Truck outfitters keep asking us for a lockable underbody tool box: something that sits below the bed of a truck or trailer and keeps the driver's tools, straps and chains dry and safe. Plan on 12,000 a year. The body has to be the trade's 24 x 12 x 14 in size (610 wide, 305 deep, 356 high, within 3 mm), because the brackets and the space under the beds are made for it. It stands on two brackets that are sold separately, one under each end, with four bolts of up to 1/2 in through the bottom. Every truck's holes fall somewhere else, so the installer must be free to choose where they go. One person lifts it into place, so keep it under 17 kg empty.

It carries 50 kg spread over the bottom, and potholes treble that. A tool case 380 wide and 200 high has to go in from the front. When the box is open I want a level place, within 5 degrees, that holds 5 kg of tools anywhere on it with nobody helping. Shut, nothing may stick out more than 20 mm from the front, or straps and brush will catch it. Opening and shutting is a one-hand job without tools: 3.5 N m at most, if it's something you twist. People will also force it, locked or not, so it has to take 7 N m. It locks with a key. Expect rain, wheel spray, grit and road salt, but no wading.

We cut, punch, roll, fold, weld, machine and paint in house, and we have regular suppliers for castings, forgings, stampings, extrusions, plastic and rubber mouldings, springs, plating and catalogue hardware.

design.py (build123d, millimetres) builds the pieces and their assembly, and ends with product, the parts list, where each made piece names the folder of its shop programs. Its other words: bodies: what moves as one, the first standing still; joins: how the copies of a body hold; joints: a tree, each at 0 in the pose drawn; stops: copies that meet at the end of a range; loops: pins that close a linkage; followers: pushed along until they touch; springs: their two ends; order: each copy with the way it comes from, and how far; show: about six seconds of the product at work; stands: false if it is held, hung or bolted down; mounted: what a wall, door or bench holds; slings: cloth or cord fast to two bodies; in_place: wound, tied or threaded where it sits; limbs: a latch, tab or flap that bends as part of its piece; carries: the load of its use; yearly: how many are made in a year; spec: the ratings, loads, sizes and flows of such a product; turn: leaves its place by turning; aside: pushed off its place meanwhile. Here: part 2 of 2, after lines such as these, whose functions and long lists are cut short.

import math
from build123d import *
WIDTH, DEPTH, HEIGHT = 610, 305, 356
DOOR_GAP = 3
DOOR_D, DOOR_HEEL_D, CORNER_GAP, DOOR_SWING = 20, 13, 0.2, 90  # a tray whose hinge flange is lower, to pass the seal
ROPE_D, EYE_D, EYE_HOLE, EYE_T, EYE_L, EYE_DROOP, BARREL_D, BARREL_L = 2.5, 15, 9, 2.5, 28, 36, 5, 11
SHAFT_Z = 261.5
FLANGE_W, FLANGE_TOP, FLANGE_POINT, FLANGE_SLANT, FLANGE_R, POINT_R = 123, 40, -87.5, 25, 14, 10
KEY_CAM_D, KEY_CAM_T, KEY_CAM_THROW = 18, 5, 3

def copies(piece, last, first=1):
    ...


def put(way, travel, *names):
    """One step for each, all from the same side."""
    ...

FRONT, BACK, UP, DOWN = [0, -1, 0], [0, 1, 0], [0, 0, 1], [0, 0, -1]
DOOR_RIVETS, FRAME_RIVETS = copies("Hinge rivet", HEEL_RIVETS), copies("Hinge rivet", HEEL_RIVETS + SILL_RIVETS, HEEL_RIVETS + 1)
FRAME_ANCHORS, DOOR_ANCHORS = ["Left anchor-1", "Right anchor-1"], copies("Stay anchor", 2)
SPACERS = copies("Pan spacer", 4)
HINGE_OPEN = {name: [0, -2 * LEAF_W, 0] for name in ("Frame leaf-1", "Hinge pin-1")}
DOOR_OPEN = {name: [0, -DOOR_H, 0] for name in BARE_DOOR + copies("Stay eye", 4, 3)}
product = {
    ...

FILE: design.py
    "order": [
        {"put": ["Sill-1"]},
        *put(UP, 60, "Wrapper-1"),
        *[step for k, side in ((1, -1), (2, 1)) for step in (
            {"group": f"end {k}", "steps": [{"put": [f"End panel-{k}"]}, *put(BACK, 30, FRAME_ANCHORS[k - 1])]},
            *put([side, 0, 0], 100, f"@end {k}"))],
        *[step for k, side in ((1, -1), (2, 1)) for step in (
            {"put": [f"Stay eye-{k}"], "path": [[-10 * side, 0, 0], [0, -100, 0]]},
            {"put": [f"Stay screw-{k}"], "path": [[-25 * side, 0, 0], [0, -100, 0]]},
            {"put": [f"Stay nut-{k}"], "path": [[12 * side, 0, 0], [0, 25, 0], [-80 * side, 0, 0], [0, -130, 0]]})],
        {"put": copies("Key", 2), "path": [[0, 0, 100], [0, -200, 0]]},  # they go in last, through the open door
        {"group": "door", "steps": [
            {"put": ["Door-1"]},
            *put(BACK, 30, *DOOR_ANCHORS, "Stay eye-3", "Stay eye-4"),
            *[step for k, side in ((3, -1), (4, 1)) for step in (
                {"put": [f"Stay screw-{k}"], "path": [[20 * side, 0, 0], [0, 30, 0]]},
                {"put": [f"Stay nut-{k}"], "path": [[-12 * side, 0, 0], [0, 30, 0]]})],
            {"put": ["Door leaf-1", "Frame leaf-1", "Hinge pin-1"], "from": DOWN, "travel": 20},
            {"put": DOOR_RIVETS, "from": DOWN, "travel": 20, "aside": HINGE_OPEN}]},
        {"put": ["@door"], "path": [[0, 0, DOOR_GAP / 2], [0, -60, 0]]},
        {"put": FRAME_RIVETS, "path": [[0, 0, 60], [0, -30, 0]], "aside": DOOR_OPEN},
        {"group": "seal", "steps": [{"put": copies("Long seal", 2)}, {"put": copies("Short seal", 2), "from": FRONT, "travel": 40}]},
        {"put": ["@seal"], "from": FRONT, "travel": 60, "aside": DOOR_OPEN},
        # Each stay comes with both eyes crimped on, and is screwed to frame and door while the door is open
        {"put": copies("Stay rope", 2), "in_place": "threaded"},
        {"group": "handle", "steps": [{"put": ["Shaft-1"]}, *put(FRONT, 30, "Collar-1", "Handle-1"), *put([1, 0, 0], 30, "Pivot pin-1")]},
        {"group": "latch", "steps": [
            {"put": ["Pan-1"]},
            {"put": ["Lock body-1", "Lock plug-1"], "from": FRONT, "travel": 40},
            *put(BACK, 50, "Lock nut-1", "Key cam-1", "Key cam washer-1", "Key cam screw-1", "Slide bar-1", "Retainer-1"),
            *put(FRONT, 40, *copies("Retainer rivet", 2)),
            *put(FRONT, 70, "Seal washer-1", "Shaft O-ring-1", "Collar spring-1", "@handle"),
            *put(BACK, 50, "Thrust washer-1", "Locking cam-1", "Shaft nut-1", "Shaft nut-2", "Tongue-1", "Tongue nut-1"),
            *put(FRONT, 20, "Lock cap-1")]},
        *put(FRONT, 20, "Pan gasket-1"),
        {"put": SPACERS, "from": FRONT, "travel": 20},
        {"put": ["@latch"], "turn": {"at": [0, 0, SHAFT_Z + FLANGE_TOP], "axis": [-1, 0, 0], "angle": 70}, "from": FRONT, "travel": 60},
        {"put": copies("Pan rivet", 4), "from": FRONT, "travel": 20},
    ],
    "show": [
        {"move": {"lift": 90}, "seconds": 0.5},
        {"move": {"turn": 90}, "seconds": 0.5},
        {"move": {"door": DOOR_SWING, "eye 1": -EYE_DROOP, "eye 2": -EYE_DROOP, "eye 3": EYE_DROOP, "eye 4": EYE_DROOP}, "seconds": 1.1},
        {"move": {"door": DOOR_SWING}, "seconds": 0.9},
        {"move": {"door": 0, "eye 1": 0, "eye 2": 0, "eye 3": 0, "eye 4": 0}, "seconds": 1},
        {"move": {"turn": 0}, "seconds": 0.4},
        {"move": {"lift": 0}, "seconds": 0.4},
        {"move": {"cap": 90}, "seconds": 0.4},
        {"move": {"key": 180}, "seconds": 0.5},
        {"move": {"cap": 0}, "seconds": 0.4},
    ],
    "carries": [{"on": ["Sill-1"], "newtons": 550}],
    "stands": False,
    # The body stands on a truck's bracket at each end; the installer drills the floor for their four bolts
    "mounted": copies("End panel", 2),
    "spec": {
        "size": [WIDTH, None, HEIGHT],
        "grams": 14000,
        "work": [{"drive": "key", "by": "finger", "out": "bar.slide", "travel": 2 * KEY_CAM_THROW}],
        "loads": [{"joint": "turn", "newton_metres": 8}],
    },
}
